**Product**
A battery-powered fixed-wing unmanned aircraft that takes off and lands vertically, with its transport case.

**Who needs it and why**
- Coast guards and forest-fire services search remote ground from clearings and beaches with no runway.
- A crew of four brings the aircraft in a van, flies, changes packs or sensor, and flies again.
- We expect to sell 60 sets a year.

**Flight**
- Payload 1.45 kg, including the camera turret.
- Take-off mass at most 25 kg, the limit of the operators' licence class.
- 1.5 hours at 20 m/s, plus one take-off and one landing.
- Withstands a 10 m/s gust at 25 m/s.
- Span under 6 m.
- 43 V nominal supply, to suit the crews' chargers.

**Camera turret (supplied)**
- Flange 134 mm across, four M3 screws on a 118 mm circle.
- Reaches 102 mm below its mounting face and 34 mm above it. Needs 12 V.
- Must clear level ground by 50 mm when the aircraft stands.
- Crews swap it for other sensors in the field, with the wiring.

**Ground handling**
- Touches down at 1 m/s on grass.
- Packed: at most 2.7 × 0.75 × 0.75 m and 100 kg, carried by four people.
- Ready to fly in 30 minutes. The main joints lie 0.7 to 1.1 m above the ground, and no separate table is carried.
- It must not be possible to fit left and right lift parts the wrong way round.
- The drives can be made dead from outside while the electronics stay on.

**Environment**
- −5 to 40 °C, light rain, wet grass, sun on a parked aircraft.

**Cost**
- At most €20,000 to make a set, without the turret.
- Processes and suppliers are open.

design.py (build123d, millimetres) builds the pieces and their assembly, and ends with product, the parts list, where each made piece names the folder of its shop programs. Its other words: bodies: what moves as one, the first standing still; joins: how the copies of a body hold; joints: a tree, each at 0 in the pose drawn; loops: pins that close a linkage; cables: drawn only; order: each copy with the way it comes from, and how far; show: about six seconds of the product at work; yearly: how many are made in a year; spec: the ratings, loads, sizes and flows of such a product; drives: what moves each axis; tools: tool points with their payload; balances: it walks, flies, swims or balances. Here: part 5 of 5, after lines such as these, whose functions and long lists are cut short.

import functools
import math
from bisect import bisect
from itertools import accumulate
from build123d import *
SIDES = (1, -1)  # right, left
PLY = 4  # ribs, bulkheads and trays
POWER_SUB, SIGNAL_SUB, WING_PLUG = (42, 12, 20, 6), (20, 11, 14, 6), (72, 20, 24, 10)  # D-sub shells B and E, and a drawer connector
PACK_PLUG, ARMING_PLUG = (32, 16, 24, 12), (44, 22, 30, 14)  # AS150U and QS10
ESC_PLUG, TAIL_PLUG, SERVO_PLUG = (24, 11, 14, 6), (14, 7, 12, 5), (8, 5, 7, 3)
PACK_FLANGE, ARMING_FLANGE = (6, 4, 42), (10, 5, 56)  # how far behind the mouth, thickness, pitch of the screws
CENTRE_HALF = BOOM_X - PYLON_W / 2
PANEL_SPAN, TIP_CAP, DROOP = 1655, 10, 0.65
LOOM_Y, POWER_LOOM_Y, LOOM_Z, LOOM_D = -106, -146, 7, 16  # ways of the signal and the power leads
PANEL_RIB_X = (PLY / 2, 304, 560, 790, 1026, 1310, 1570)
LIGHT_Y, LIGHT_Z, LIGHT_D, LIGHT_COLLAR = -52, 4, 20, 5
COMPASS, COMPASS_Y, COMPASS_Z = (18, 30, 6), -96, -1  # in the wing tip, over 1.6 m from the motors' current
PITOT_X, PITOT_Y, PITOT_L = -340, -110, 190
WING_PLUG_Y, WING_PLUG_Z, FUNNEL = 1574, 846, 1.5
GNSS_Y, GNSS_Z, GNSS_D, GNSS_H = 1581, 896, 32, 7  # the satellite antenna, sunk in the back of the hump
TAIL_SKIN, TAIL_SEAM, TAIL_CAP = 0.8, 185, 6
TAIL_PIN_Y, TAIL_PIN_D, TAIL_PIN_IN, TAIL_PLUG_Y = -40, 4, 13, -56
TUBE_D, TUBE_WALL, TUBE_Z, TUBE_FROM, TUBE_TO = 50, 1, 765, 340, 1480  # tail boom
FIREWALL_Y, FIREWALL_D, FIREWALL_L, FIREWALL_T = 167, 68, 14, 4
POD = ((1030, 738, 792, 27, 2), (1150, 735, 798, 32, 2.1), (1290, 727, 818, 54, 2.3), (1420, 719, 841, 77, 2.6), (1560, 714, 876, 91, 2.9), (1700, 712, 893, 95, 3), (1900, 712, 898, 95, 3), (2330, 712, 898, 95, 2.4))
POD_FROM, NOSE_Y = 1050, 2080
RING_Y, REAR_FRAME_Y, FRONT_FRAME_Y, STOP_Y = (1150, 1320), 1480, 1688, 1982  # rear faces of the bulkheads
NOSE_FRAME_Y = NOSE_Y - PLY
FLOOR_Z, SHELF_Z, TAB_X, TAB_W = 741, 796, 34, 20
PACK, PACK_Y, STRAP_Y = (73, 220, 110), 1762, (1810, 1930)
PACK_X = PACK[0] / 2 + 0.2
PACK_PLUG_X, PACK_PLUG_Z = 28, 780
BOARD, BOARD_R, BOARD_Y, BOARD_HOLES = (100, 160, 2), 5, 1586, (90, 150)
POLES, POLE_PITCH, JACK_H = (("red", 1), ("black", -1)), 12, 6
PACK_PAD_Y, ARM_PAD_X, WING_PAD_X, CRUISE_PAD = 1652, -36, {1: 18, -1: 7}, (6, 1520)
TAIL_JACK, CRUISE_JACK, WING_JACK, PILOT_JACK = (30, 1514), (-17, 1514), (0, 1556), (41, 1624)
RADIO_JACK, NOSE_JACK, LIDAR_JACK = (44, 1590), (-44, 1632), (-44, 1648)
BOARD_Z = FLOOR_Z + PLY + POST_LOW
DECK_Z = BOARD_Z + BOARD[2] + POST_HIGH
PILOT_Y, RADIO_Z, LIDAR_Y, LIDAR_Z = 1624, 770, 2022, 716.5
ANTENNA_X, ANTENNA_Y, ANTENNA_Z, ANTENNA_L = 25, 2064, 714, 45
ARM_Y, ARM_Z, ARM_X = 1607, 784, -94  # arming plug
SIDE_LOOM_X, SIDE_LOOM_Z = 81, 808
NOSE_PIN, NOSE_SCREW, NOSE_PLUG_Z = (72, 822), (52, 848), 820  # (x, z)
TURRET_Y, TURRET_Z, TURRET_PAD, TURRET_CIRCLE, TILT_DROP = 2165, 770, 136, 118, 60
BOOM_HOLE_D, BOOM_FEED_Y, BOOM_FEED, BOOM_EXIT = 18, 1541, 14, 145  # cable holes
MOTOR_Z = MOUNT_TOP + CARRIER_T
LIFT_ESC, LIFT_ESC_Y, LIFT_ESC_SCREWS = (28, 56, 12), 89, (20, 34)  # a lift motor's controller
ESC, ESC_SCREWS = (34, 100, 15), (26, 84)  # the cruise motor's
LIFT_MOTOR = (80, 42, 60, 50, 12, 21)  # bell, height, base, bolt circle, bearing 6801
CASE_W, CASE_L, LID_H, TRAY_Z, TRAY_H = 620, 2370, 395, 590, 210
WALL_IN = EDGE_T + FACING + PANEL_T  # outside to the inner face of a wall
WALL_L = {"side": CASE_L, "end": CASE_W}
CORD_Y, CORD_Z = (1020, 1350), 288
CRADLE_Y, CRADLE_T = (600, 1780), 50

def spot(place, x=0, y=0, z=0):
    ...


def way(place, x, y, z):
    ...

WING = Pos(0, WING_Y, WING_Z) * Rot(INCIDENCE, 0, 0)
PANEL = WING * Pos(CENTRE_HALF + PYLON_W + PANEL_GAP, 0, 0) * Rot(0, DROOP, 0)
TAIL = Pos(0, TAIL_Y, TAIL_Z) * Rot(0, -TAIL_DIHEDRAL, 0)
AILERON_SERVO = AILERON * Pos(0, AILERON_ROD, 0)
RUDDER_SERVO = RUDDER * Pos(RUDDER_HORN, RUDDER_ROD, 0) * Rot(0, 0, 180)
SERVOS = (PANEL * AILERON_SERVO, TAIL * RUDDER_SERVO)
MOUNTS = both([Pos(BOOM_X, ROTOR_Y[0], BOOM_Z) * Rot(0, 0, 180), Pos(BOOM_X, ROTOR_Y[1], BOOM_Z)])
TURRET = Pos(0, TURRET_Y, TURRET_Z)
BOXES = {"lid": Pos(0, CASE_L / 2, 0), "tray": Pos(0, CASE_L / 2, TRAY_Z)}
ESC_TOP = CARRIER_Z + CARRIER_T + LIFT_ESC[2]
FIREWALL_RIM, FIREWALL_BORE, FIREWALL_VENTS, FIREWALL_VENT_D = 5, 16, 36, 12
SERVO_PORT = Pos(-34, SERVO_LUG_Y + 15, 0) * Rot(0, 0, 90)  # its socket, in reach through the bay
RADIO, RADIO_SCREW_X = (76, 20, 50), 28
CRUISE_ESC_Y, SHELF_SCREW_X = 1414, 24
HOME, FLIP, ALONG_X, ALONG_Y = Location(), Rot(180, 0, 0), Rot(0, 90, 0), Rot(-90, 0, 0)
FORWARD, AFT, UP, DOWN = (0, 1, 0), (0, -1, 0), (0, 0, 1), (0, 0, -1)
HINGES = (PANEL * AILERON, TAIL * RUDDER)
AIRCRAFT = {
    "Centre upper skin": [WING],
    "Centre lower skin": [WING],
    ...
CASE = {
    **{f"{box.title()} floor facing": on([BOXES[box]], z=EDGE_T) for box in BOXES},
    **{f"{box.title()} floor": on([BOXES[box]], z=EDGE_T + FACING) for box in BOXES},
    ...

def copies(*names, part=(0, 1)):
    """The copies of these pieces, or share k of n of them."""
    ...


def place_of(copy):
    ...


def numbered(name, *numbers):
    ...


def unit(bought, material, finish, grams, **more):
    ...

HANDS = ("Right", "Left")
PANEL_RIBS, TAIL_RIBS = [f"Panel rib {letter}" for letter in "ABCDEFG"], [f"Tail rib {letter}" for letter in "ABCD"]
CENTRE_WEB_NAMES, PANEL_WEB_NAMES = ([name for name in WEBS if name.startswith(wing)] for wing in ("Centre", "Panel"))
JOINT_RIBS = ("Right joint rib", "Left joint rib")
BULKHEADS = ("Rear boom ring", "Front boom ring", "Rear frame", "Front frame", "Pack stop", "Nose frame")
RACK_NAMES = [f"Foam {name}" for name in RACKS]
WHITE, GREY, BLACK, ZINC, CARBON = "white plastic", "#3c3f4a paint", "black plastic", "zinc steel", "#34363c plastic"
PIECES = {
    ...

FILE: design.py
    "Handle grip": unit("sprung recessed case handle 162 x 112", "rubber", "black rubber", 16),
    **{name: unit("recessed butterfly latch 127 wide", "steel", ZINC, grams) for name, grams in (("Latch", 195), ("Latch lever", 58), ("Latch hasp", 27))},
    "Catch": unit("catch dish for a butterfly latch 127 wide", "steel", ZINC, 100),
    "Case corner": unit("flat case corner 46", "steel", ZINC, 55),
    "Corner brace": unit("case corner brace 55", "steel", ZINC, 60),
    "Edge clip": unit("case edge clamp 28", "steel", ZINC, 14),
    "Post spacer": unit("spacer 6.4 x 18 x 10.5", "PA6", BLACK, 2.6),
    "Crush sleeve": unit("spacer 6.4 x 10 x 38", "steel", ZINC, 14),
    "Post washer": unit("penny washer 6.4 x 24 x 1.5", "steel", ZINC, 5),
}

# ---------------------------------------------------------------- what moves
ROTORS = ("front right rotor", "rear right rotor", "front left rotor", "rear left rotor")
TURNS = ("Anticlockwise", "Clockwise", "Clockwise", "Anticlockwise")


def by_rotor(piece):
    """The four copies of a piece that comes in an anticlockwise and a clockwise kind."""
    return [f"{turn} {piece}-{k // 2 + 1}" for k, turn in enumerate(TURNS)]


PROPELLERS, BELLS = by_rotor("propeller"), by_rotor("motor bell")
SURFACES = ("right aileron", "left aileron", "right ruddervator", "left ruddervator")
THROWS = (20, 20, 25, 25)
FLAPS = copies("Aileron", "Ruddervator")
FLAP_HORNS, FLAP_RODS, FLAP_WEBS = (copies(f"Aileron {kind}", f"Ruddervator {kind}") for kind in ("horn", "pushrod", "web"))
FLAP_HINGES = [range(a, b) for a, b in zip((0, 4, 8, 11), (4, 8, 11, 14))]
CLIMB = 1200
BODIES = {
    **{rotor: [PROPELLERS[k], BELLS[k], f"Propeller plate-{k + 1}", *copies("Propeller screw", part=(k, 4))] for k, rotor in enumerate(ROTORS)},
    "pusher": ["Propeller plate-5", *copies("Cruise motor bell", "Pusher", "Pusher screw")],
    **{name: [FLAPS[k], FLAP_HORNS[k], f"Link ball-{k + 5}", *numbered("Hinge eye", *FLAP_HINGES[k]), *copies("Horn screw", "Horn nut", part=(k, 4))] for k, name in enumerate(SURFACES)},
    **{f"{name} servo": [f"Link ball-{k + 1}", *copies("Servo arm", "Arm screw", part=(k, 4))] for k, name in enumerate(SURFACES)},
    **{f"{name} rod": [FLAP_RODS[k], *numbered("Link eye", k, k + 4)] for k, name in enumerate(SURFACES)},
    "pan": copies("Turret yoke"),
    "tilt": copies("Turret ball", "Day window", "Thermal window"),
}
MOVING = {copy for body in BODIES.values() for copy in body}


def hinge(name, copy, axis, parent="airframe", **more):
    """The joint of the body `name`, about an axis of the given copy."""
    return {"name": name, "type": "hinge", "on": parent, "moves": name, "at": spot(place_of(copy)), "axis": way(place_of(copy), *axis), **more}


def flap_axis(k):
    """Toward the right, so that a positive angle lowers the trailing edge."""
    return way(place_of(FLAP_HORNS[k]), 1, 0, 0)


JOINTS = [
    {"name": "climb", "type": "slide", "on": "case", "moves": "airframe", "at": (0, CRADLE_Y[1], POD[-1][1]), "axis": UP, "range": [0, CLIMB], "loose": True, "holds_by": "load"},
    *(hinge(rotor, bell, UP) for rotor, bell in zip(ROTORS, BELLS)),
    hinge("pusher", "Cruise motor bell-1", DOWN, after={"climb": 400}),
    *(hinge(f"{name} servo", f"Servo arm-{k + 1}", UP, range=[-THROWS[k], THROWS[k]]) | {"axis": flap_axis(k)} for k, name in enumerate(SURFACES)),
    *(hinge(f"{name} rod", f"Link ball-{k + 1}", (1, 0, 0), f"{name} servo") for k, name in enumerate(SURFACES)),
    *(hinge(name, FLAP_HORNS[k], (1, 0, 0)) for k, name in enumerate(SURFACES)),
    hinge("pan", "Turret yoke-1", UP),
    hinge("tilt", "Turret ball-1", (1, 0, 0), "pan", range=[-90, 30]),
]

# Hover, a minute or two at each end of a flight, asks 2.4 N m of a front lift motor and 2.7 of a rear one at about 2,500 rpm; at the controllers' limit of 45 A from the packs each gives 4.7 N m at 3,350 rpm.
DRIVES = [
    *({"joint": rotor, "by": [by_rotor("motor winding")[k], BELLS[k]], "rated": 2.6, "peak": 5.5, "speed": 3900 * 6} for k, rotor in enumerate(ROTORS)),
    {"joint": "pusher", "by": ["Cruise motor winding-1", "Cruise motor bell-1"], "rated": 1.5, "peak": 3, "speed": 5000 * 6},
    *({"joint": f"{name} servo", "by": [f"Servo-{k + 1}", f"Servo arm-{k + 1}"], "rated": 0.5, "peak": 1.1, "speed": 400} for k, name in enumerate(SURFACES)),
    {"joint": "pan", "by": ["Turret base-1", "Turret yoke-1"], "rated": 0.1, "peak": 0.25, "speed": 120},
    {"joint": "tilt", "by": ["Turret yoke-1", "Turret ball-1"], "rated": 0.1, "peak": 0.25, "speed": 120},
]


# ---------------------------------------------------------------- joins
def joined(kind, ones, others):
    return [[a, b, kind] for a in ones for b in others]


def paired(kind, ones, others):
    """Each of `ones` with its share of `others`."""
    return [[ones[k * len(ones) // len(others)], b, kind] for k, b in enumerate(others)]


def side_joins(k):
    hand, mine = HANDS[k], lambda *names: copies(*names, part=(k, 2))
    skins, tail_skins = (copies(f"{hand} {tail}upper skin", f"{hand} {tail}lower skin") for tail in ("", "tail "))
    return [
        *joined("glue", skins, mine(*PANEL_RIBS, *PANEL_WEB_NAMES, "Aileron web") + copies(f"{hand} wing tip")),
        *joined("glue", skins[:1], [skins[1], f"{hand} wing servo frame-1"]),
        *joined("glue", mine("Panel spar"), [skins[1], *mine(*PANEL_RIBS[:-1], "Panel web B")]),
        *joined("glue", tail_skins, mine(*TAIL_RIBS, "Ruddervator web", "Tail tip")),
        *joined("glue", tail_skins[:1], [tail_skins[1], f"{hand} tail servo frame-1"]),
        *joined("glue", mine("Tail spar"), mine(*TAIL_RIBS[:3])),
        *joined("glue", mine("Tail rib A"), mine("Tail pin", "Tail plug")),
        *joined("glue", mine("Pylon"), mine("Boom", "Boom pin", "Dowel", "Panel pin", "Keeper sleeve", "Boom plug", "Feed-through")),
        *joined("glue", copies(JOINT_RIBS[k]), mine("Joint socket", "Signal socket")),
        *joined("glue", copies(f"{hand} wing tip"), [f"{hand} tip light-1", *mine("Compass")]),
    ]


def box_joins(k):
    box, mine = list(BOXES)[k].title(), lambda *names: copies(*names, part=(k, 2))
    floor, sides, ends = (copies(f"{box} {kind}") for kind in ("floor", *WALL_L))
    side_facings, end_facings = (copies(f"{box} {kind} facing") for kind in WALL_L)
    return [
        *paired("glue", floor + sides + ends, copies(f"{box} floor facing") + side_facings + end_facings),
        *joined("glue", floor, sides + ends),
        *joined("glue", sides, ends),
        *joined("glue", copies(f"{box} floor facing"), mine("Side edging", "End edging")),
        *paired("glue", end_facings, copies(f"{box} upright")),
        *paired("glue", side_facings, mine("Short rim")),
        *paired("glue", side_facings, mine("Side rim")),
        *paired("glue", end_facings, mine("End rim")),
    ]


POD_HALVES, CENTRE_SKINS = copies("Right pod half", "Left pod half"), copies("Centre upper skin", "Centre lower skin")
THREAD_LOCKED = {
    "Lift controller screw": "Lift controller", "Hood screw": "Lift controller", "Controller screw": "Motor controller", "Cruise motor screw": "Cruise motor base",
    "Firewall screw": "Firewall", "Arm screw": "Servo arm", "Horn screw": "Horn nut", "Rail screw": "Saddle rail", "Radio screw": "Radio", "Turret screw": "Turret insert",
    "Tray screw": "Short standoff", "Deck screw": "Long standoff", "Socket screw": "Socket nut", "Pad screw": "Pad nut", "Post bolt": "Post nut",
    "Lug screw": "Rear leg yoke", "Collar screw": "Saddle rail", "Shelf screw": "Rear leg yoke", "Yoke screw": "Front leg yoke", "Tail leg screw": "Tail leg insert",
    "Pack screw": "Pack socket", "Arming screw": "Arming socket",
}
TAIL_STUBS = copies("Right tail stub", "Left tail stub")
JOINS = [
    # Skins are bonded to spars and webs with an elastic adhesive, since they grow more in the sun.
    *joined("glue", CENTRE_SKINS, copies("Centre rib", *JOINT_RIBS, *CENTRE_WEB_NAMES)),
    *joined("glue", ["Centre spar-1"], copies("Centre lower skin", "Centre rib", *JOINT_RIBS, "Hard rib", *CENTRE_WEB_NAMES[:2])),
    *joined("glue", CENTRE_SKINS[:1], [CENTRE_SKINS[1], "Fairing-1", *copies("Hard rib")]),
    ["Centre spar-1", "Wing plug-1", "glue"],
    ["Centre lower skin-1", "Pitot-1", "glue"],
    ["Fairing-1", "Satellite antenna-1", "glue"],
    *paired("glue", copies("Panel rib A"), copies("Panel socket")),
    *side_joins(0),
    *side_joins(1),
    *paired("glue", copies("Boom"), by_rotor("mount")),  # epoxy with glass beads, which keep the carbon off the aluminium
    *paired("glue", by_rotor("motor base"), copies("Lift motor screw")),  # thread lock
    *paired("press", copies("Boom"), copies("Boom grommet")),
    *paired("press", by_rotor("mount"), copies("Mount pin")),
    *joined("press", ["Firewall-1"], copies("Cable bush")),
    *paired("press", copies("Hard rib"), copies("Rib bush")),
    *paired("glue", FLAPS, FLAP_HORNS),
    *paired("glue", FLAP_RODS * 2, copies("Link eye")),  # thread lock
    *(join for screw, seat in THREAD_LOCKED.items() for join in paired("glue", copies(seat), copies(screw))),
    *(join for k, pins in enumerate(FLAP_HINGES) for join in joined("glue", [FLAPS[k]], numbered("Hinge eye", *pins)) + joined("glue", [FLAP_WEBS[k]], numbered("Hinge fork", *pins))),
    *joined("glue", POD_HALVES, copies(*BULKHEADS, "Rangefinder pad")),
    *paired("glue", POD_HALVES, copies("Right air screen", "Left air screen")),
    ["Rangefinder pad-1", "Rangefinder-1", "glue"],
    [*POD_HALVES, "glue"],  # this seam and those of the skins are backed by a bead of filled adhesive, which is left off
    *paired("glue", POD_HALVES, copies("Antenna")),
    *paired("glue", POD_HALVES * 2, copies("Leg spacer")),  # sealant
    ["Left pod half-1", "Arming frame-1", "glue"],
    ["Arming socket-1", "Arming plug-1", "press"],
    *joined("glue", ["Tail boom-1"], copies("Rear boom ring", "Front boom ring", "Boom collar", "Rear leg yoke", "Tail root")),
    *joined("press", ["Tail root-1"], copies("Tail leg insert")),
    *joined("glue", ["Tail root-1"], TAIL_STUBS),
    *paired("glue", TAIL_STUBS, copies("Tail socket")),
    *paired("press", TAIL_STUBS, copies("Tail insert")),
    *joined("glue", ["Board tray-1"], copies("Rear frame", "Front frame")),
    *joined("glue", ["Pack tray-1"], copies("Front frame", "Pack stop", "Pack cleat", "Pack keel")),
    *joined("glue", copies("Front frame", "Pack stop"), copies("Pack keel")),
    *paired("glue", copies("Rear frame", "Pack stop"), copies("Rear leg yoke", "Front leg yoke")),
    *paired("press", copies("Saddle rail"), copies("Guide pin")),
    *joined("glue", POD_HALVES, copies("Hatch seal")),
    *joined("glue", ["Front frame-1"], ["Hatch lug-1", *copies("Rail plate", "Saddle seal")]),
    *joined("glue", ["Nose frame-1"], ["Hatch lug-2", *copies("Nose socket", "Nose bush")]),
    *paired("press", copies("Pack socket"), copies("Pack plug")),  # plugs, the arming plug too, are held by their sprung contacts
    *paired("press", copies("Lift controller", "Motor controller"), copies("Controller plug")),
    *paired("press", copies("Servo"), copies("Servo plug")),
    *joined("glue", ["Deck-1"], copies("Socket nut")),
    *joined("tie", copies("Pack strap"), copies("Battery pack", "Pack tray")),
    ["Deck-1", "Autopilot-1", "glue"],  # damping tape, which can be peeled off
    *paired("glue", copies("Rear leg yoke", "Front leg yoke"), copies("Leg screw")),  # thread lock
    *paired("press", copies("Hatch lug"), copies("Hatch insert")),  # all inserts are knurled and set hot
    *joined("press", ["Nose-1"], copies("Nose insert", "Turret insert")),
    *joined("glue", ["Nose-1"], copies("Nose pin", "Nose plug", "Nose seal")),
    *box_joins(0),
    *box_joins(1),
    *paired("rests", numbered("Post", 3, 1, 0, 2), copies("Pad")),
    *joined("glue", ["Tray floor-1"], copies("Foam pier", "Tail block", "Boom cradle", "Pod cradle")),
    *joined("glue", ["Lid floor-1"], copies("Lid rack")),
    *paired("glue", copies("Foam bed"), copies("Foam pier")),
    *paired("glue", copies("Foam bed")[::-1], copies(*RACK_NAMES)),
    *paired("glue", copies("Foam bed"), copies("Chock")),
    ["Spare pusher-1", "Tail block-1", "rests"],
]


# ---------------------------------------------------------------- order of assembly
def put(names, direction=UP, travel=300):
    return {"put": names, "from": [round(v, 5) for v in direction], "travel": travel}


def axial(names, axis=UP, travel=100):
    """Each copy comes along an axis of its own; those that come the same way go in one step."""
    ways = {}
    for copy in names:
        ways.setdefault(tuple(round(v, 5) + 0 for v in way(place_of(copy), *axis)), []).append(copy)
    return [put(same, direction, travel) for direction, same in ways.items()]


def singly(names, direction=UP, travel=300):
    return [put([copy], direction, travel) for copy in names]


def group(name, first, *steps):
    return {"group": name, "steps": [{"put": first}, *steps]}


def toward(place, k, *axis):
    """A direction of a place on the right, for side k."""
    x, y, z = way(place, *axis)
    return SIDES[k] * x, y, z


def box_steps(k):
    box, mine = list(BOXES)[k].title(), lambda *names: copies(*names, part=(k, 2))
    return [
        put(copies(f"{box} floor")),
        *(put(copies(f"{box} {kind}"), UP, 500) for kind in WALL_L),
        *axial(copies(f"{box} end facing", f"{box} side facing")),
        *axial(mine("Side edging", "End edging") + copies(f"{box} upright"), (-1, -1, 0)),
        put(mine("Short rim", "Side rim", "End rim")),
        *axial(mine("Case corner", "Corner brace"), (-1, -1, 0)),
        *axial(mine("Edge clip") + copies("Catch") * (box == "Lid")),
        *(put(list(latch), way(place_of(latch[0]), *UP), 100) for latch in zip(copies("Latch"), copies("Latch lever"), copies("Latch hasp")) if box == "Tray"),
        *(step for pieces in zip(mine("Handle"), mine("Handle grip")) for step in axial(pieces)),
        *axial([copy for copy in copies("Dish rivet", "Fitting rivet", "Rim rivet") if (place_of(copy).position.Z > TRAY_Z) == k]),
    ]


def control_steps(k):
    """Servo, surface and pushrod of control k, on a closed panel."""
    name, side, mine = SURFACES[k], k % 2, lambda *names: copies(*names, part=(k, 4))
    below, beside, ahead = toward(SERVOS[k // 2], side, *DOWN), toward(SERVOS[k // 2], side, 1, 0, 0), toward(HINGES[k // 2], side, *FORWARD)
    ends = [numbered("Link eye", n) + numbered("Link ball", n) for n in (k, k + 4)]
    return [
        group(f"{name} servo", mine("Servo", "Servo arm"), *axial(mine("Servo plug"), (1, 0, 0), 20)),
        put([f"@{name} servo"], below, 80),
        put(mine("Servo cover"), below, 80),
        *axial(mine("Servo screw")),
        group(name, [FLAPS[k]], put([FLAP_HORNS[k]], below, 50), *(put(numbered("Hinge fork", n) + numbered("Hinge eye", n), ahead, 50) for n in FLAP_HINGES[k])),
        put([f"@{name}"], [-v for v in ahead], 150),
        group(f"{name} rod", [FLAP_RODS[k]], *(put(end, way(place_of(end[0]), *AFT), 30) for end in ends)),
        put([f"@{name} rod"], below, 60),
        *({"put": [screw], "path": [[12 * v for v in way(place_of(screw), *UP)], [60 * v for v in below]]} for screw in mine("Arm screw", "Horn screw", "Horn nut")),
    ]


def panel_group(k):
    hand, mine, up, out = HANDS[k], lambda *names: copies(*names, part=(k, 2)), toward(PANEL, k, *UP), toward(PANEL, k, 1, 0, 0)
    return group(
        f"{hand} panel", [f"{hand} lower skin-1"],
        put(mine("Panel spar"), up), put(mine(*PANEL_WEB_NAMES), up), put(mine(*PANEL_RIBS), up), put(mine("Aileron web"), up),
        put(mine("Panel socket"), [-v for v in out]),
        group(f"{hand} upper skin", [f"{hand} upper skin-1"], put([f"{hand} wing servo frame-1"], [-v for v in up], 60)),
        group(f"{hand} tip", [f"{hand} wing tip-1"], put(mine("Compass"), [-v for v in out], 40)),
        put([f"@{hand} tip"], up), put([f"@{hand} upper skin"], up), put(mine("Light collar"), out), put([f"{hand} tip light-1"], out),
        *control_steps(k),
    )


def tail_group(k):
    hand, mine, up, out = HANDS[k], lambda *names: copies(*names, part=(k, 2)), toward(TAIL, k, *UP), toward(TAIL, k, 1, 0, 0)
    inward = [-v for v in out]
    return group(
        f"{hand} tail", [f"{hand} tail lower skin-1"],
        put(mine(*TAIL_RIBS), up), put(mine("Ruddervator web"), up), put(mine("Tail spar"), inward, 700), put(mine("Tail pin", "Tail plug"), inward),
        group(f"{hand} tail upper skin", [f"{hand} tail upper skin-1"], put([f"{hand} tail servo frame-1"], [-v for v in up], 60)),
        put(mine("Tail tip"), up), put([f"@{hand} tail upper skin"], up),
        *control_steps(k + 2),
    )


def motor_unit(name, part=(0, 1)):
    return copies(*(f"{name} {piece}" for piece in ("base", "winding", "bearing", "bell")), part=part)


def drive_steps(n):
    """Mount, controller, motor and hood of rotor n, on its boom."""
    mine, inboard = lambda *names: copies(*names, part=(n, 4)), Vector(way(MOUNTS[n], *FORWARD))
    return [
        put([by_rotor("mount")[n]], -inboard, 60), put(mine("Mount pin")),
        group(
            f"{ROTORS[n]} controller", mine("Lift controller"),
            *axial(copies("Controller plug", part=(n, 5)), (1, 0, 0), 20), put(mine("Controller carrier"), DOWN), *axial(mine("Lift controller screw")),
        ),
        put([f"@{ROTORS[n]} controller"]), put(motor_unit(f"{TURNS[n]} motor", (n // 2, 2))), *axial(mine("Lift motor screw")),
        {"put": mine("Controller hood"), "path": [[round(17 * v, 5) for v in inboard], [0, 0, 100]]}, *axial(mine("Hood screw")),
    ]


def boom_group(k):
    mine = lambda *names: copies(*names, part=(k, 2))
    return group(
        f"{HANDS[k]} boom", mine("Pylon"),
        put(mine("Dowel", "Keeper sleeve", "Boom plug", "Feed-through"), (-SIDES[k], 0, 0)), put(mine("Panel pin"), (SIDES[k], 0, 0)),
        put(mine("Boom"), FORWARD, 800), put(mine("Boom pin"), DOWN), *axial(mine("Boom grommet")), *drive_steps(2 * k), *drive_steps(2 * k + 1),
    )


def leg_group(name, leg, *feet):
    return group(name, [leg], put(numbered("Foot", *feet), DOWN), put(numbered("Foot nut", *feet), UP, 30))


WING_UP = way(WING, *UP)
ORDER = [
    {"put": ["Lid floor facing-1"]},
    *box_steps(0),
    put(copies("Lid rack"), UP, 500),
    *axial(copies("Post spacer"), DOWN, 10),
    put(copies("Post"), UP, 600),
    *axial(copies("Crush sleeve"), DOWN, 50),
    *axial(copies("Post washer")),
    *axial(copies("Post bolt")),
    *axial(copies("Nut washer"), UP, 20),
    *axial(copies("Post nut"), UP, 20),
    group(
        "tray", ["Tray floor facing-1"],
        *box_steps(1), put(copies("Pad"), DOWN), *axial(copies("Pad screw")), put(copies("Pad nut")),
        put(copies("Tail block", "Boom cradle", "Pod cradle", "Foam pier"), UP, 400), put(copies("Foam bed")), put(copies(*RACK_NAMES, "Chock")),
    ),
    put(["@tray"]),
    group(
        "aircraft", ["Board tray-1"],
        put(copies("Short standoff")), *axial(copies("Tray screw")),
        group("rear frame", ["Rear frame-1"], put(copies("Rear leg yoke"), AFT)),
        put(["@rear frame"], AFT), put(copies("Saddle rail")), *axial(copies("Lug screw")), put(copies("Boom collar"), AFT), *axial(copies("Collar screw")), put(copies("Guide pin")),
        put(copies("Front frame"), FORWARD), put(copies("Saddle seal"), AFT), put(["Hatch lug-1", *copies("Rail plate")], FORWARD), *axial(copies("Rail screw")), put(["Hatch insert-1"]),
        put(copies("Pack keel"), FORWARD), put(copies("Pack tray"), FORWARD), put(copies("Pack cleat")),
        group("pack stop", ["Pack stop-1"], put(copies("Front leg yoke"), FORWARD), *axial(copies("Yoke washer")), *axial(copies("Yoke screw"))),
        put(["@pack stop"], FORWARD),
        put(copies("Tail boom"), AFT), put(copies("Front boom ring"), AFT, 1100), put(copies("Rear boom ring"), AFT, 900),
        group("Right pod half", ["Right pod half-1"], put(copies("Right air screen"))),
        group("Left pod half", ["Left pod half-1"], put(copies("Left air screen")), put(copies("Arming frame"), (1, 0, 0))),
        put(["@Right pod half"], (1, 0, 0)),
        group("nose frame", ["Nose frame-1"], put(["Hatch lug-2", *copies("Radio", "Nose socket", "Nose bush")], AFT), put(["Hatch insert-2"]), *axial(copies("Radio screw"))),
        put(["@nose frame"], (-1, 0, 0)), put(copies("Hatch seal"), (-1, 0, 0)), put(["@Left pod half"], (-1, 0, 0)),
        *singly(copies("Rangefinder pad", "Rangefinder")), put(copies("Antenna"), DOWN),
        leg_group("rear bow", "Leg-1", 0, 1), leg_group("front bow", "Leg-2", 2, 3),
        put(copies("Leg spacer"), DOWN), *singly(["@rear bow", "@front bow"], DOWN), *axial(copies("Leg screw")),
        # The electrics go into the closed pod through the wing's opening, as they come out for service.
        group("shelf", ["Shelf-1"], put(copies("Motor controller")), *axial(copies("Controller screw")), *axial(copies("Controller plug", part=(4, 5)), (1, 0, 0), 20)),
        {"put": ["@shelf"], "path": [[0, PLY + 1, 0], [0, 0, 4], [0, 100, 0], [0, 0, 200]]}, *axial(copies("Shelf screw")),
        put(copies("Power board")),
        *({"put": [socket], "path": [[0, -14, 0], [-6 * side, 0, 0], [0, 0, 200]]} for side, socket in zip(SIDES, copies("Pack socket"))),
        {"put": copies("Pack screw"), "path": [[0, 50, 0], [0, 0, 200]]},
        {"put": copies("Arming socket"), "path": [[50, 0, 0], [0, 0, 200]]}, *axial(copies("Arming screw")),
        put(copies("Long standoff")),
        group("deck", ["Deck-1"], put(copies("Socket nut"), DOWN), put(copies("Autopilot", "Wing socket")), put(copies("Socket screw"))),
        put(["@deck"]), *axial(copies("Deck screw")),
        put(copies("Tail root"), AFT), *(put([stub], toward(TAIL, k, 1, 0, 0), 60) for k, stub in enumerate(TAIL_STUBS)), *axial(copies("Tail socket"), (1, 0, 0)), *axial(copies("Tail insert", "Tail leg insert")),
        leg_group("tail leg", "Tail leg-1", 4), put(["@tail leg"], DOWN), *axial(copies("Tail leg screw")),
        group("cruise drive", ["Firewall-1"], put(copies("Cable bush"), FORWARD), put(motor_unit("Cruise motor"), AFT), *axial(copies("Cruise motor screw"))),
        put(["@cruise drive"], AFT), *axial(copies("Firewall screw"), UP, 20),
        group(
            "centre spar", ["Centre spar-1"],
            *(put([rib], (SIDES[k % 2], 0, 0), 900) for k, rib in enumerate(copies("Hard rib", *JOINT_RIBS))),
            *axial(copies("Rib bush")), *axial(copies("Joint socket", "Signal socket"), (1, 0, 0)),
        ),
        group(
            "centre wing", ["Centre lower skin-1"],
            put(["@centre spar"], WING_UP), put(copies(*CENTRE_WEB_NAMES), WING_UP), put(copies("Centre rib", "Wing plug"), WING_UP),
            *singly(copies("Centre upper skin", "Fairing", "Satellite antenna"), WING_UP), *axial(copies("Pitot"), DOWN),
        ),
        # In the field the weight goes into the fuselage first and the outer panels go on last, so that it stays on its feet.
        put(["@centre wing"]), *axial(copies("Wing bolt")),
        group(
            "nose", ["Nose-1"],
            put(copies("Nose pin", "Nose insert", "Nose plug", "Nose seal"), AFT), put(copies("Turret insert"), DOWN), *axial(copies("Blanking screw")),
            put(copies("Turret base", "Turret yoke", "Turret ball", "Day window", "Thermal window"), DOWN), *axial(copies("Turret screw")),
        ),
        put(["@nose"], FORWARD),
        {"put": copies("Nose screw"), "path": [[0, -30, 0], [0, 0, 150]]},
        *singly(copies("Battery pack")),
        {"put": copies("Pack strap"), "in_place": "tied"},
        {"put": copies("Pack plug"), "path": [[0, 32, 0], [0, 0, 200]]},
        put(copies("Hatch")), *axial(copies("Hatch screw")),
        *(step for k, hand in enumerate(HANDS) for step in (boom_group(k), put([f"@{hand} boom"], (SIDES[k], 0, 0)), *axial(numbered("Keeper screw", k)))),
        *(step for k, hand in enumerate(HANDS) for step in (tail_group(k), put([f"@{hand} tail"], toward(TAIL, k, 1, 0, 0)), *axial(numbered("Tail lock screw", k)))),
        *(step for k, hand in enumerate(HANDS) for step in (panel_group(k), put([f"@{hand} panel"], (SIDES[k], 0, 0)), *axial(numbered("Lock screw", k)))),
        put(list(PROPELLERS)), put(copies("Pusher"), AFT), *axial(copies("Propeller plate")), *axial(copies("Propeller screw", "Pusher screw")),
        put(copies("Arming plug"), (-1, 0, 0), 40),
    ),
    put(["@aircraft"], UP, 600),
    put(copies("Spare pusher")),
]

# ---------------------------------------------------------------- cables
# Ties, sleeves in the pylons and the plugs in the board's jacks are left off
# 43 V: two fused packs, 72 A in hover and 243 A for seconds with all five motors at their peak, through two 150 A pack plugs to the power board's current shunts and the converters' fuse.
# 43 V armed: through the 300 A arming plug, whose removal stops all five motors; 104 A peak to each wing and 35 A to the pusher.
#   In the wing plug each wing has a plus and a return of its own, on 125 A contacts.
#   A wing's pair runs on to the joint socket; each controller, 52 A peak, has its own pair of 60 A contacts in the boom plug.
#   Three phases and a Hall lead join each controller to its motor, by one plug. The Hall sensor lets it park the blades.
#   The autopilot holds the pusher parked until the rangefinder reads 2 m; its plug passes down the tail boom when the motor comes out.
# 7.4 V, 5 A: a converter on the board feeds the four servos, whose leads also carry their signals, and have a loop to come out of their bays.
# 12 V, 3 A: a converter feeds radio, turret (through the nose plug and its own slip ring), tip lights and the two compasses in the wing tips.
# 5 V, 3 A: a converter feeds autopilot, satellite receiver, pitot and rangefinder. Sensors, compasses and controllers share a CAN bus.
# The board, its soldered leads and the wing, pack and arming sockets are made up on the bench, and come out together.
def cable(d, colour, *points, body="airframe"):
    """Straight runs between the points, with rounded corners."""
    corners = [Vector(p) for p in points]
    runs = [(b - a).normalized() for a, b in zip(corners, corners[1:])]
    through = [(corners[0], runs[0])]
    for corner, before, after in zip(corners[1:], runs, runs[1:]):
        back = 3.4 * d * math.tan(math.radians(before.get_angle(after)) / 2) + 0.5
        through += [(corner - before * back, before), (corner + after * back, after)]
    return {"d": d, "finish": f"{colour} rubber", "through": [[body, list(p), list(v)] for p, v in (*through, (corners[-1], runs[-1]))]}


def loom(place, side, d, colour, *points):
    """A cable given on a place of the right side."""
    return cable(d, colour, *((side * x, y, z) for x, y, z in (spot(place, *p) for p in points)))


MOTOR_LEADS = ((3.5, "black", -7), (3.5, "black", -2.5), (3.5, "black", 2), (2, "grey", 6.5))  # three phases and the Hall lead, across their plug


def side_cables(side):
    """The routes are mirrored, but packs, controllers and servos have the same pinout on either side."""
    top, mouth = BOARD_Z + BOARD[2], FRONT_FRAME_Y + PACK_FLANGE[0]
    for colour, pole in POLES:
        start, x = (middle + side * pole * POLE_PITCH / 2 for middle in (PACK_X, PACK_PLUG_X))
        bight = (PACK_Y + mouth + PACK_PLUG[2]) / 2
        yield loom(HOME, side, 5, colour, (start, PACK_Y, 835), (start, bight, 835), (x, bight, PACK_PLUG_Z), (x, mouth + PACK_PLUG[2], PACK_PLUG_Z))
        yield loom(HOME, side, 5, colour, (x, mouth - PACK_PLUG[2], PACK_PLUG_Z), (x, PACK_PAD_Y, PACK_PLUG_Z), (x, PACK_PAD_Y, top))
        yield loom(HOME, side, 5, colour, (WING_PAD_X[pole], WING_PLUG_Y, top), (WING_PAD_X[pole], WING_PLUG_Y, DECK_Z + PLY))
        x, y = WING_PAD_X[pole], POWER_LOOM_Y + 3 * pole
        yield loom(WING, side, 5, colour, (x, LOOM_Y - WING_PLUG[1] / 2, LOOM_Z), (x, y, LOOM_Z), (CENTRE_HALF - POWER_SUB[2], y, LOOM_Z))
    yield loom(WING, side, 4, "grey", (WING_PLUG[0] / 2, LOOM_Y, LOOM_Z), (CENTRE_HALF - SIGNAL_SUB[2], LOOM_Y, LOOM_Z))
    yield loom(WING, side, 2, "grey", (WING_PLUG[0] / 2 - 6, LOOM_Y - WING_PLUG[1] / 2, LOOM_Z), (WING_PLUG[0] / 2 - 6, POWER_LOOM_Y + 2, LOOM_Z + 5), (CENTRE_HALF - POWER_SUB[2], POWER_LOOM_Y + 2, LOOM_Z + 5))
    for mount in MOUNTS[:2]:
        drop, reach, level = abs(BOOM_FEED_Y - mount.position.Y) - 10, LIFT_ESC[1] / 2 + ESC_PLUG[2], ESC_TOP - LIFT_ESC[2] / 2
        for d, colour, x in ((4, "red", -side * 3.1), (2, "grey", 0), (4, "black", side * 3.1)):
            yield loom(mount, side, d, colour, (x, drop, 33), (x, drop, -2), (x, BOOM_EXIT + 8, -2), (x, BOOM_EXIT - 4, level), (x, LIFT_ESC_Y + reach, level))
        for d, colour, x in MOTOR_LEADS:
            yield loom(mount, side, d, colour, (-side * x, LIFT_ESC_Y - reach, level + 1), (-side * x, LIFT_MOTOR[2] / 2 - 1, MOTOR_Z + 3.3))
    for colour, k in (("orange", 1.4), ("red", 0), ("black", -1.4)):
        z = side * k
        (u, v, w), tail, (x, y) = spot(AILERON_SERVO * SERVO_PORT, 3.5, 4, z), spot(RUDDER_SERVO * SERVO_PORT, 3.5, 4, z), TAIL_JACK
        yield loom(PANEL, side, 1.3, colour, (SIGNAL_SUB[2], -104, 7 + z), (60, -101, 5.5 + z), (574, -101, 5.5 + z), (574, -146, w), (604, -146, w), (604, v, w), (u, v, w))
        stub = [spot(TAIL, out, TAIL_PLUG_Y + k, 0) for out in (30, TAIL_SEAM - TAIL_PLUG[2])]
        yield loom(HOME, side, 1.3, colour, (x + k, y, top + JACK_H), (x + k, y, 772), (13 + k, 1492, 762), (13 + k, 330, 760), *stub)
        yield loom(TAIL, side, 1.3, colour, (TAIL_SEAM + TAIL_PLUG[2], TAIL_PLUG_Y + k, 0), (290, TAIL_PLUG_Y, z), (290, *tail[1:]), tail)
    for colour, k in POLES:
        clear = PANEL_RIB_X[-1] + 28
        yield loom(PANEL, side, 1.3, colour, (SIGNAL_SUB[2], -98, 7 + k), (60, -97, 5.5 + k), (clear, -97, 5.5 + k), (clear + 22, LIGHT_Y, LIGHT_Z + k), (PANEL_SPAN - 14, LIGHT_Y, LIGHT_Z + k))
    yield loom(PANEL, side, 2, "grey", (SIGNAL_SUB[2], -101, 3), (60, -99, 2.4), (PANEL_SPAN + 5 - COMPASS[0], -99, 2.4))
    yield loom(HOME, side, 2, "black", (ANTENNA_X, ANTENNA_Y, RADIO_Z - RADIO[2] / 2), (ANTENNA_X, ANTENNA_Y, ANTENNA_Z + 12))


def middle_cables():
    top, jack, level = BOARD_Z + BOARD[2], BOARD_Z + BOARD[2] + JACK_H, SHELF_Z + PLY + ESC[2] / 2
    supply, motor = (CRUISE_ESC_Y - side * (ESC[1] / 2 + ESC_PLUG[2]) for side in SIDES)
    for colour, pole in POLES:
        x, y, z = pole * CRUISE_PAD[0], ARM_Y + pole * POLE_PITCH / 2, level - 1.5
        yield cable(6.5, "red", (ARM_PAD_X, y, top), (ARM_PAD_X, y, ARM_Z), (ARM_X + ARMING_PLUG[2], y, ARM_Z))
        yield cable(5, colour, (x, CRUISE_PAD[1], top), (x, CRUISE_PAD[1], z), (pole * 42, 1496, z), (pole * 42, supply - 18, z), (x, supply - 18, z), (x, supply, z))
    yield cable(2, "grey", (*CRUISE_JACK, jack), (*CRUISE_JACK, 790), (-24, 1494, 790), (-24, 1494, level + 4), (-24, supply - 9, level + 4), (0, supply - 9, level + 4), (0, supply, level + 4))
    for (d, colour, x), (u, v) in zip(MOTOR_LEADS, ((-1, -1), (-1, 1), (1, 1), (1, -1))):
        u, v = (k * FIREWALL_VENTS / 2 * math.cos(math.pi / 4) for k in (u, v))
        yield cable(d, colour, (x, motor, level), (x, motor + 18, level), (x, motor + 18, 775), (x, 280, 772), (u, 210, TUBE_Z + v), (u, FIREWALL_Y - 10, TUBE_Z + v))
    yield cable(4, "grey", (*WING_JACK, jack), (*WING_JACK, 772), (0, WING_PLUG_Y, 790), (0, WING_PLUG_Y, DECK_Z + PLY))
    yield cable(3, "grey", (0, WING_PLUG_Y, WING_PLUG_Z + WING_PLUG[2]), (0, WING_PLUG_Y, GNSS_Z))
    yield loom(WING, 1, 2, "grey", (-WING_PLUG[0] / 2, PITOT_Y, LOOM_Z + 4), (PITOT_X, PITOT_Y, LOOM_Z + 4), (PITOT_X, PITOT_Y, -1))
    for y in (-5, 5):
        yield cable(2.5, "grey", (PILOT_JACK[0], PILOT_Y + y, jack), (PILOT_JACK[0], PILOT_Y + y, 807), (29, PILOT_Y + y, 807))
    x, z = SIDE_LOOM_X, SIDE_LOOM_Z
    yield cable(4, "grey", (*RADIO_JACK, jack), (*RADIO_JACK, 782), (x, 1640, z), (x, 2010, z), (25, 2030, RADIO_Z), (25, NOSE_FRAME_Y - RADIO[1], RADIO_Z))
    yield cable(4, "grey", (*NOSE_JACK, jack), (*NOSE_JACK, 780), (-x, 1668, z + 2), (-x, 2010, z + 2), (0, 2040, NOSE_PLUG_Z), (0, NOSE_Y - SIGNAL_SUB[2], NOSE_PLUG_Z))
    yield cable(4, "grey", (0, NOSE_Y + SIGNAL_SUB[2], NOSE_PLUG_Z), (0, TURRET_Y, NOSE_PLUG_Z), (0, TURRET_Y, TURRET_Z + 34))
    yield cable(2, "grey", (*LIDAR_JACK, jack), (*LIDAR_JACK, 772), (-x, 1672, z - 3), (-x, 1995, z - 3), (-12, LIDAR_Y, 765), (-12, LIDAR_Y, LIDAR_Z + 24))


# Two cords hang in the lid
CORDS = [cable(12, "black", (WALL_IN - CASE_W / 2, y, CORD_Z), (WALL_IN + 25 - CASE_W / 2, y, CORD_Z), (0, y, WALL_IN), body="case") for y in CORD_Y]
CABLES = [*side_cables(1), *side_cables(-1), *middle_cables(), *CORDS]


def flight(turns, pusher=0, **more):
    """Diagonal rotors turn the same way."""
    return {**{rotor: hand * 360 * turns for rotor, hand in zip(ROTORS, (1, -1, -1, 1))}, "pusher": 360 * pusher, **more}


def stick(*angles):
    return {f"{name} servo": angle for name, angle in zip(SURFACES, angles)}


product = {
    "name": "Unmanned aircraft on its transport case",
    "yearly": 60,
    "pieces": PIECES,
    "bodies": {"case": copies(*CASE), "airframe": [copy for copy in copies(*AIRCRAFT) if copy not in MOVING], **BODIES},
    "joins": JOINS,
    "joints": JOINTS,
    "loops": [{"between": [f"{name} rod", name], "at": spot(place_of(f"Link ball-{k + 5}")), "axis": flap_axis(k)} for k, name in enumerate(SURFACES)],
    "drives": DRIVES,
    "tools": [{"on": "Nose-1", "at": spot(TURRET), "payload_kg": 1.45}],
    "balances": True,
    "cables": CABLES,
    "order": ORDER,
    "show": [
        {"move": flight(1, **stick(20, -20, 25, 25)), "seconds": 1},
        {"move": flight(5, climb=500, **stick(-20, 20, -25, -25)), "seconds": 1.5, "steady": True},
        {"move": flight(8, 3, climb=900, pan=90, tilt=-60, **stick(0, 0, 15, -15)), "seconds": 1.5, "steady": True},
        {"move": flight(9, 7, pan=-90, tilt=20, **stick(15, -15, 0, 0)), "seconds": 1.5, "steady": True},
        {"move": flight(12, 8, climb=500, pan=0, tilt=0, **stick(0, 0, 0, 0)), "seconds": 1, "steady": True},
        {"move": flight(15, 8, climb=0), "seconds": 1.2},
    ],
    # It has no IP rating: hatch, fairing and nose have seals; the seam under the wing is plain.
    # A rotor lifts 61 N in hover and 114 N at full power.
    "spec": {"grams": 85000, "volts": 43, "size": [5030, None, None], "loads": [{"on": "Anticlockwise mount-1", "newtons": 114, "way": list(UP)}]},
}
